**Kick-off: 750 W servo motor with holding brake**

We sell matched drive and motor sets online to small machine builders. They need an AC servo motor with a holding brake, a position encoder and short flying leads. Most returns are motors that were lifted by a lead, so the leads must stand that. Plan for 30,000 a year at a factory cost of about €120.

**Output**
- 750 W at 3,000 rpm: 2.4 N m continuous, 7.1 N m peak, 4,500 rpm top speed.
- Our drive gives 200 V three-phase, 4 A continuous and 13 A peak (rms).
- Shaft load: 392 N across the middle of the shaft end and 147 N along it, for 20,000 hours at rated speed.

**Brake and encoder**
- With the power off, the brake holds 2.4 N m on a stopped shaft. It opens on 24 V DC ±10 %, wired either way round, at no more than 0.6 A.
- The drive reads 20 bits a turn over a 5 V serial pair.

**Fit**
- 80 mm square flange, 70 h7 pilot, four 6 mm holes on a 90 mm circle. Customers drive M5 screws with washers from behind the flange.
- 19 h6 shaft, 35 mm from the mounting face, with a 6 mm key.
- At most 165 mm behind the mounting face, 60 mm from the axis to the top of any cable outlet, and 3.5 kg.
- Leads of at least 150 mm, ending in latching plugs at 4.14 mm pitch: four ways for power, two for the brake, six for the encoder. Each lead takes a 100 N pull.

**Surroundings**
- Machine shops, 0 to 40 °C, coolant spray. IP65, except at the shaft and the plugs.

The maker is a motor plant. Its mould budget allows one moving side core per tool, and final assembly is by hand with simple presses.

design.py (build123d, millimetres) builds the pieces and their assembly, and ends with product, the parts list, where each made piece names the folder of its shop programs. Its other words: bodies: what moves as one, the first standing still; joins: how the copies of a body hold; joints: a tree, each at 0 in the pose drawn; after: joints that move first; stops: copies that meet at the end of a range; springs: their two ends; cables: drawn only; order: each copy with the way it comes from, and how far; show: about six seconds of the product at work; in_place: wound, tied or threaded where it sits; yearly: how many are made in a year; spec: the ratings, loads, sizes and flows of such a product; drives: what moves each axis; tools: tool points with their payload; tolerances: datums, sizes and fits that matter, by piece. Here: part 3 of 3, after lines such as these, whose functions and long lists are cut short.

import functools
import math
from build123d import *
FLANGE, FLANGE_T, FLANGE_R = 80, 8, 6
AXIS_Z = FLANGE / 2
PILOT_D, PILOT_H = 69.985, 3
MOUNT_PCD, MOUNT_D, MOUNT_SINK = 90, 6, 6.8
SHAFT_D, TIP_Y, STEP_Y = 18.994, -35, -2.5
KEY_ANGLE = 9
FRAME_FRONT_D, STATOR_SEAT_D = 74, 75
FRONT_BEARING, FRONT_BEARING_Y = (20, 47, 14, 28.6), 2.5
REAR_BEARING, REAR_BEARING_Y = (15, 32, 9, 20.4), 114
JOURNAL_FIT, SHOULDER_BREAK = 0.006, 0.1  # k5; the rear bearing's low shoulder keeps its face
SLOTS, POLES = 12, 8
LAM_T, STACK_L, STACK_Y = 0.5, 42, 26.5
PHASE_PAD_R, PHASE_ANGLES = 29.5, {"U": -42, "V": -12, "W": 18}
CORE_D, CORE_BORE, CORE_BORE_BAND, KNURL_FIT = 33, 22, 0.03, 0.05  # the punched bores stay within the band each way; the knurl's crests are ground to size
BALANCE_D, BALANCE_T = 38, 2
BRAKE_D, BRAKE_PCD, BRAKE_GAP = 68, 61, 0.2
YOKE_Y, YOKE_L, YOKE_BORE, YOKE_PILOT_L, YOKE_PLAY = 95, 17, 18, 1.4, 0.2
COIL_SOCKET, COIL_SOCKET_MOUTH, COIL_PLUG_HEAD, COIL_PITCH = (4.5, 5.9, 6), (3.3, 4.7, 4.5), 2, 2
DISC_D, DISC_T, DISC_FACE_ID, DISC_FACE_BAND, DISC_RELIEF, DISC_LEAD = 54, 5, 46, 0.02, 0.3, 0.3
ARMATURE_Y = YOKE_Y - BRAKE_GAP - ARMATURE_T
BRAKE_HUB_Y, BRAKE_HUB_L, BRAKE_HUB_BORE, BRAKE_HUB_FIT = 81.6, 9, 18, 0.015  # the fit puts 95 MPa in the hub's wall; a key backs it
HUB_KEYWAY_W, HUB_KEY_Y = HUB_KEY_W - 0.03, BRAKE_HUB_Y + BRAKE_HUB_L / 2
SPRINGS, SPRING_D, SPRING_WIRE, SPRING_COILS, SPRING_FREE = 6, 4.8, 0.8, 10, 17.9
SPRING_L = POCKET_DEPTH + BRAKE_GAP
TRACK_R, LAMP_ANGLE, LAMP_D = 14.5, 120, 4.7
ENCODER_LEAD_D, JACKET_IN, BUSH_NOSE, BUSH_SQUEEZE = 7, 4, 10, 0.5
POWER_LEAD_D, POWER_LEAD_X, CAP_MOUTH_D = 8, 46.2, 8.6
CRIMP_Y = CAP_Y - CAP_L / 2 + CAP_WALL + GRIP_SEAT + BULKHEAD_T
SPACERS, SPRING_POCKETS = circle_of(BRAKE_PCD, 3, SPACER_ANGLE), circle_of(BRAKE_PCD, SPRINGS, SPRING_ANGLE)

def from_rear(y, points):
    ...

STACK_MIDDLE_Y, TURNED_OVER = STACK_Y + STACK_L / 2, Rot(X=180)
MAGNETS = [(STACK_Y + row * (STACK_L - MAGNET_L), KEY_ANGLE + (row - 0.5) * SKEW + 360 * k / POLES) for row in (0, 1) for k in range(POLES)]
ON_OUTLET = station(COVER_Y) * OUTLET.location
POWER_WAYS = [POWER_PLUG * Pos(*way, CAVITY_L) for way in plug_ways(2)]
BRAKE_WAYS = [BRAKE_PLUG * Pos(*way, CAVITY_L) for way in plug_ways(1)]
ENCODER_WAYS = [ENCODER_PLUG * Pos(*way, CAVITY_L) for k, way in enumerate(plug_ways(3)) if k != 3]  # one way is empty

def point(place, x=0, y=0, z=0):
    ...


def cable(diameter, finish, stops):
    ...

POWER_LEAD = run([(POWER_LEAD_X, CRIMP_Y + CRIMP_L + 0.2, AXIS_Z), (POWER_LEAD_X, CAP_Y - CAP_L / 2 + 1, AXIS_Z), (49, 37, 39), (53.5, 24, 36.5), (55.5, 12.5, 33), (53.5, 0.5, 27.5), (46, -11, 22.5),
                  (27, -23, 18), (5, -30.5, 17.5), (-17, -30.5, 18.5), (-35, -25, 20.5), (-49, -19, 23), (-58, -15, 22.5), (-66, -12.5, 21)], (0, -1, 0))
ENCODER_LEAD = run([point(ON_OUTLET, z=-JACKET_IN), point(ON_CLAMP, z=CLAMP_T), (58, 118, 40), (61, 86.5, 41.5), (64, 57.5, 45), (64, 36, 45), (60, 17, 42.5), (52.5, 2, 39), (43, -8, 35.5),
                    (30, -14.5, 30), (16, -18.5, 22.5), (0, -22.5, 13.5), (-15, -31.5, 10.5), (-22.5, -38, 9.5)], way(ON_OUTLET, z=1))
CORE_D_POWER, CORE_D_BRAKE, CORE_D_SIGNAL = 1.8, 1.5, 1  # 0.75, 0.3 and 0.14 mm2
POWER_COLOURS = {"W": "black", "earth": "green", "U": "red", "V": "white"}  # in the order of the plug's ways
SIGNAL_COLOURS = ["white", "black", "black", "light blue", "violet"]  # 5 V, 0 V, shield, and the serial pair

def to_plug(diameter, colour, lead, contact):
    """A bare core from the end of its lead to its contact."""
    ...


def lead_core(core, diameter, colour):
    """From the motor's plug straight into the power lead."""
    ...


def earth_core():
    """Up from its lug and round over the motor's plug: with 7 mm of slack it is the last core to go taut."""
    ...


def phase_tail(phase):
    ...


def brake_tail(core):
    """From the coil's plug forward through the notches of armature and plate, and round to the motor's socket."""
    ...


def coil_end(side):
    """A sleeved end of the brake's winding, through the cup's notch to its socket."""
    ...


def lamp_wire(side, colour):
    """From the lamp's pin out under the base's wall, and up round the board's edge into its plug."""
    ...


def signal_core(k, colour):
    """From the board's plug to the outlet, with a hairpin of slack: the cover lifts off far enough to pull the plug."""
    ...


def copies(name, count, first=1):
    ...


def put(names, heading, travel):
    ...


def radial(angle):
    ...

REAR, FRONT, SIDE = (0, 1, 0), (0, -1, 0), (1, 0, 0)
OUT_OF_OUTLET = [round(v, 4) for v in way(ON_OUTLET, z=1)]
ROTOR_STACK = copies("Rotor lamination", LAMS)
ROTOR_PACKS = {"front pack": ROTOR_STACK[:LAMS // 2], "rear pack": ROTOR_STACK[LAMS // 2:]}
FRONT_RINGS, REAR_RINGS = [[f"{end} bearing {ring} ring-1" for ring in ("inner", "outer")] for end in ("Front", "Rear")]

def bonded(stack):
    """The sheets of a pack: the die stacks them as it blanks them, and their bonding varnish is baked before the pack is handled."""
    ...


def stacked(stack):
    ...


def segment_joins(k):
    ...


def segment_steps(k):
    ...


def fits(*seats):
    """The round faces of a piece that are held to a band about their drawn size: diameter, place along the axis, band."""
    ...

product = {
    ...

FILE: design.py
    "joins": [
        *[join for k in range(SLOTS) for join in segment_joins(k)],
        *[join for pack in ROTOR_PACKS.values() for join in bonded(pack)],
        ["Stator dowel-1", "Frame-1", "press"], *[[name, "Brake housing-1", "press"] for name in copies("Encoder dowel", 2)],
        *[[name, "Shaft-1", "press"] for name in ["Key-1", "Hub key-1", *ROTOR_STACK, *copies("Balance ring", 2), "Brake hub-1", "Front bearing inner ring-1", "Rear bearing inner ring-1"]],
        # each magnet is glued on its whole back to the core, between two ridges; the same resin wets the end ring and the band that are named here
        *[[name, other, "glue"] for k, name in enumerate(copies("Rotor magnet", 2 * POLES)) for other in (f"Balance ring-{k // POLES + 1}", "Magnet band-1")],
        ["Brake coil cup-1", "Brake yoke-1", "glue"], ["Brake coil-1", "Brake coil cup-1", "glue"], ["Coil potting-1", "Brake coil-1", "glue"], ["Coil socket-1", "Brake yoke-1", "glue"],
        ["Code disc-1", "Code disc hub-1", "glue"], ["Encoder lamp-1", "Encoder base-1", "glue"], ["Fixed slit-1", "Encoder base-1", "glue"],
        ["Front bearing outer ring-1", "Front flange-1", "glue"], ["Motor socket-1", "Frame-1", "glue"],  # retaining compound; sealant
        # thread locker; on the cap's screws, whose holes go through the frame's wall, it is also the seal
        ["Hub screw-1", "Shaft-1", "glue"], *[[name, "Brake yoke-1", "glue"] for name in copies("Brake screw", 6)], *[[name, "Frame-1", "glue"] for name in copies("Cap screw", 2)],
        ["Photo sensor-1", "Encoder board-1", "solder"], ["Board socket-1", "Encoder board-1", "solder"], ["Lamp socket-1", "Encoder board-1", "solder"],
    ],
    "joints": [
        {"name": "shaft", "type": "hinge", "on": "stator", "moves": "rotor", "at": [0, 0, AXIS_Z], "axis": [0, 1, 0], "after": {"brake": BRAKE_GAP}},
        {"name": "brake", "type": "slide", "on": "stator", "moves": "armature", "at": [0, ARMATURE_Y, AXIS_Z], "axis": [0, 1, 0], "range": [0, BRAKE_GAP]},
    ],
    "stops": [{"joint": "brake", "at": 0, "between": ["Brake armature-1", "Brake disc-1"]}, {"joint": "brake", "at": BRAKE_GAP, "between": ["Brake armature-1", "Brake yoke-1"]}],
    "springs": [{"copy": f"Brake spring-{k + 1}", "from": ["stator", list(point(place, z=SPRING_L))], "to": ["armature", list(place.position)]}
                for k, place in enumerate(from_rear(YOKE_Y - BRAKE_GAP, SPRING_POCKETS))],
    "drives": [
        {"joint": "shaft", "by": ["Stator coil-1", "Rotor magnet-1"], "rated": 2.4, "peak": 7.1, "speed": 4500 * 6, "brake": True},
    ],
    "tools": [{"on": "Shaft-1", "at": [0, TIP_Y / 2, AXIS_Z], "payload_kg": 40}],  # 392 N across the middle of the shaft's end

    # Supply rails, all from the servo drive's cabinet, which also holds the fuses, the overload cut-out, the stop circuit (safe torque off) and the brake's relay and varistor:
    #   200 V three-phase, 4 A rated, 13 A rms peak: power plug, power lead (0.75 mm2), motor plug and socket, link board, twelve coils in star; earth to a lug on the frame
    #   24 V DC, 0.44 A: brake plug, the yellow pair in the power lead, motor plug and socket, coil plug and socket, brake coil; without it the springs shut the brake
    #   5 V DC, 0.1 A: encoder plug, encoder lead, board socket; lamp by its own plug; 3.3 V from the board's regulator for sensor, controller and RS-485 line driver
    "cables": [
        cable(POWER_LEAD_D, "black rubber", POWER_LEAD), cable(POWER_LEAD_D + 1, "black rubber", POWER_LEAD[-3:]),  # the lead and its heat-shrink cuff
        cable(ENCODER_LEAD_D, "black rubber", ENCODER_LEAD), cable(ENCODER_LEAD_D + 0.8, "black rubber", ENCODER_LEAD[-2:]),
        *[to_plug(CORE_D_POWER, colour, POWER_LEAD, contact) for colour, contact in zip(POWER_COLOURS.values(), POWER_WAYS)],
        *[to_plug(CORE_D_BRAKE, "yellow", POWER_LEAD, contact) for contact in BRAKE_WAYS],
        *[to_plug(CORE_D_SIGNAL, colour, ENCODER_LEAD, contact) for colour, contact in zip(SIGNAL_COLOURS, ENCODER_WAYS)],
        *[lead_core(phase, CORE_D_POWER, POWER_COLOURS[phase]) for phase in PHASE_ANGLES], *[lead_core(f"brake {k}", CORE_D_BRAKE, "yellow") for k in (1, 2)], earth_core(),
        *[phase_tail(phase) for phase in PHASE_ANGLES], brake_tail("brake 1"), brake_tail("brake 2"), coil_end(-1), coil_end(1),
        *[signal_core(k, colour) for k, colour in enumerate(SIGNAL_COLOURS)],
        lamp_wire(-1, "red"), lamp_wire(1, "black"),
    ],
    # Each lead comes made up, threaded through its cap, grommet and clamp, or its clamp, bush, ferrule and cover, and is plugged in where its plug is put
    "order": [
        *[segment_steps(k) for k in range(SLOTS)],
        {"group": "stator", "steps": [{"put": ["@wound tooth 1"]}, *[put(f"@wound tooth {k + 1}", REAR, 62) for k in range(1, SLOTS)], put("Link board-1", REAR, 6)]},
        # the socket's phase tails are soldered to the link board through the frame's open end; its brake tails end in the coil's plug
        {"group": "wound frame", "steps": [{"put": ["Frame-1"]}, put("Stator dowel-1", SIDE, 6), put("@stator", REAR, 68), put("Motor socket-1", SIDE, 6)]},
        *[{"group": name, "steps": stacked(pack)} for name, pack in ROTOR_PACKS.items()],
        # the circlip is hung on the shaft, and the bearing pressed on after it by its inner ring
        {"group": "rotor", "steps": [
            {"put": ["Shaft-1"]}, *[put(name, REAR, 112) for name in ("Balance ring-1", "@front pack", "@rear pack", "Balance ring-2")],
            *[put(f"Rotor magnet-{k + 1}", radial(angle), 8) for k, (_, angle) in enumerate(MAGNETS)],
            {"put": ["Magnet band-1"], "in_place": "wound"}, put("Hub key-1", radial(KEY_ANGLE), 6), put("Brake hub-1", REAR, 55),
            put("Circlip-1", FRONT, 56), put(FRONT_RINGS, FRONT, 54)]},
        {"group": "front end", "steps": [{"put": ["Front flange-1"]}, put("Front O-ring-1", REAR, 12)]},
        {"group": "brake", "steps": [
            {"put": ["Brake yoke-1"]}, put("Brake coil cup-1", FRONT, 16), put("Brake coil-1", FRONT, 16), put("Coil socket-1", FRONT, 8), {"put": ["Coil potting-1"], "in_place": "poured"},
            put(copies("Brake spring", SPRINGS), FRONT, 15), put("Brake armature-1", FRONT, 8), put(copies("Brake spacer", 3), FRONT, 10), put("Brake disc-1", FRONT, 8),
            put("Brake plate-1", FRONT, 5), put(copies("Brake screw", 3), FRONT, 20)]},
        {"group": "rear end", "steps": [{"put": ["Brake housing-1"]}, put(copies("Encoder dowel", 2), REAR, 8), put("Wave washer-1", FRONT, 48), put("Rear O-ring-1", FRONT, 5)]},
        {"group": "lamp holder", "steps": [{"put": ["Encoder base-1"]}, put("Encoder lamp-1", FRONT, 14), put("Fixed slit-1", REAR, 5)]},
        {"group": "read head", "steps": [{"put": ["Encoder board-1"]}, put("Photo sensor-1", FRONT, 5), put(["Board socket-1", "Lamp socket-1"], REAR, 6)]},
        {"group": "cap", "steps": [{"put": ["Outlet cap-1"]}, put("Power lead grommet-1", (-1, 0, 0), 14), put("Power lead clamp-1", (-1, 0, 0), 14)]},
        {"group": "encoder lead", "steps": [{"put": ["Encoder lead ferrule-1"]}, put("Encoder lead bush-1", OUT_OF_OUTLET, 8)]},
        # the flange slides over its bearing while angled pliers hold the circlip shut
        {"put": ["@rotor"]}, put("@front end", FRONT, 58), put("@wound frame", REAR, 130),
        # the brake goes on alone and in view, opened by 24 V at its socket, so the disc is free to find the hub's square
        put("@brake", REAR, 56), {"put": ["Coil plug-1"], "path": [[0, -COIL_SOCKET_MOUTH[2] - 0.2, 0], [12, 0, 0]]},
        # the rear bearing is pressed on by its inner ring, with the shaft's tip on the anvil; the housing then slides over it, led by two guide studs in the yoke
        put(REAR_RINGS, REAR, 22), put("@rear end", REAR, 56), put(copies("Brake screw", 3, 4), REAR, 20),
        put(copies("Lock washer", 4), FRONT, 10), put(copies("Tie bolt", 4), FRONT, 100),
        # the code disc is glued in place, its track centred as the shaft turns and its index over the hub's tongue
        put("@lamp holder", REAR, 19), put("Encoder shim-1", REAR, 6), put("Code disc hub-1", REAR, 14), put("Hub screw-1", REAR, 14), put("Code disc-1", REAR, 8),
        put("@read head", REAR, 8), put(copies("Board screw", 3), REAR, 24), put("Lamp plug-1", radial(LAMP_ANGLE), 6), put("Board plug-1", SIDE, 6),
        put("Cover gasket-1", REAR, 24), put("Encoder cover-1", REAR, 24), put(copies("Cover screw", 4), REAR, 35),
        put("@encoder lead", OUT_OF_OUTLET, 8), put("Encoder lead clamp-1", OUT_OF_OUTLET, 8), put(copies("Clamp screw", 2), OUT_OF_OUTLET, 12),
        put("Cap gasket-1", SIDE, 8), put("Motor plug-1", SIDE, 8), put("Earth lug-1", SIDE, 10), put("Earth washer-1", SIDE, 10), put("Earth screw-1", SIDE, 14),
        put("@cap", SIDE, 12), put(copies("Cap screw", 2), SIDE, 20),
        # Tabs, flat and dowels bring the commutation tracks within 2 degrees of the poles. On the test bench, with the brake open, direct current
        # from U to V and W pulls the rotor to a pole, and the angle then read is stored in the encoder as its zero. The key goes in last
        put("Key-1", radial(KEY_ANGLE), 8),
        *[put([f"{use} plug-1", *copies(f"{use} contact", ways)], (0, 0, 1), 20) for use, ways in (("Power", 4), ("Brake", 2), ("Encoder", 5))],
    ],
    "show": [{"move": {"brake": BRAKE_GAP}, "seconds": 0.4}, {"move": {"shaft": 90}, "seconds": 0.6}, {"move": {"shaft": 180}, "seconds": 0.6},
             {"move": {"shaft": 1260}, "seconds": 2.2, "steady": True}, {"move": {"shaft": 720}, "seconds": 1.8}, {"move": {"brake": 0}, "seconds": 0.4}],
    "tolerances": {
        # The disc's two rubbing faces set the brake's gap
        "Brake disc": {"features": [{"at": [0, (DISC_D + DISC_FACE_ID) / 4, z], "place": DISC_FACE_BAND} for z in (0, DISC_T)]},
        # Output end 19 h6, journals k5, and the seats of core and brake hub; the front journal's grip takes the thrust toward the rear
        "Shaft": fits((SHAFT_D, TIP_Y / 2, "js6"), (FRONT_BEARING[0] + JOURNAL_FIT, FRONT_BEARING_Y + FRONT_BEARING[2] / 2, "js5"),
                      (REAR_BEARING[0] + JOURNAL_FIT, REAR_BEARING_Y + REAR_BEARING[2] / 2, "js5"),
                      (CORE_BORE + KNURL_FIT, STACK_MIDDLE_Y, "js6"), (BRAKE_HUB_BORE + BRAKE_HUB_FIT, HUB_KEY_Y, "js5")),
        "Rotor lamination": fits((CORE_BORE, LAM_T / 2, [-CORE_BORE_BAND, CORE_BORE_BAND])),
        "Balance ring": fits((CORE_BORE, BALANCE_T / 2, [-CORE_BORE_BAND, CORE_BORE_BAND])),
        "Brake hub": fits((BRAKE_HUB_BORE, BRAKE_HUB_L / 2, "JS6")),
        "Frame": fits((STATOR_SEAT_D, STACK_MIDDLE_Y - FLANGE_T, "JS7")),
        "Front flange": fits((PILOT_D, -PILOT_H / 2, "js7")),  # 70 h7
    },
    "spec": {
        "size": [None, None, FLANGE], "grams": 3100, "volts": 200, "watts": 750,
        "ip": 65,
        "mates": [["Front flange-1", f"PCD {MOUNT_PCD}"]],
        "loads": [{"on": "Shaft-1", "newtons": 392, "way": [0, 0, -1], "at": [0, TIP_Y / 2, AXIS_Z]}, {"on": "Shaft-1", "newtons": 147, "way": [0, 1, 0], "at": [0, TIP_Y, AXIS_Z]},
                  {"joint": "shaft", "newton_metres": 7.1}, {"on": "Power lead clamp-1", "newtons": 100, "way": [0, -1, 0], "at": [POWER_LEAD_X, CRIMP_Y, AXIS_Z]},
                  {"on": "Encoder lead ferrule-1", "newtons": 100, "way": OUT_OF_OUTLET, "at": list(ON_OUTLET.position)}],
    },
}
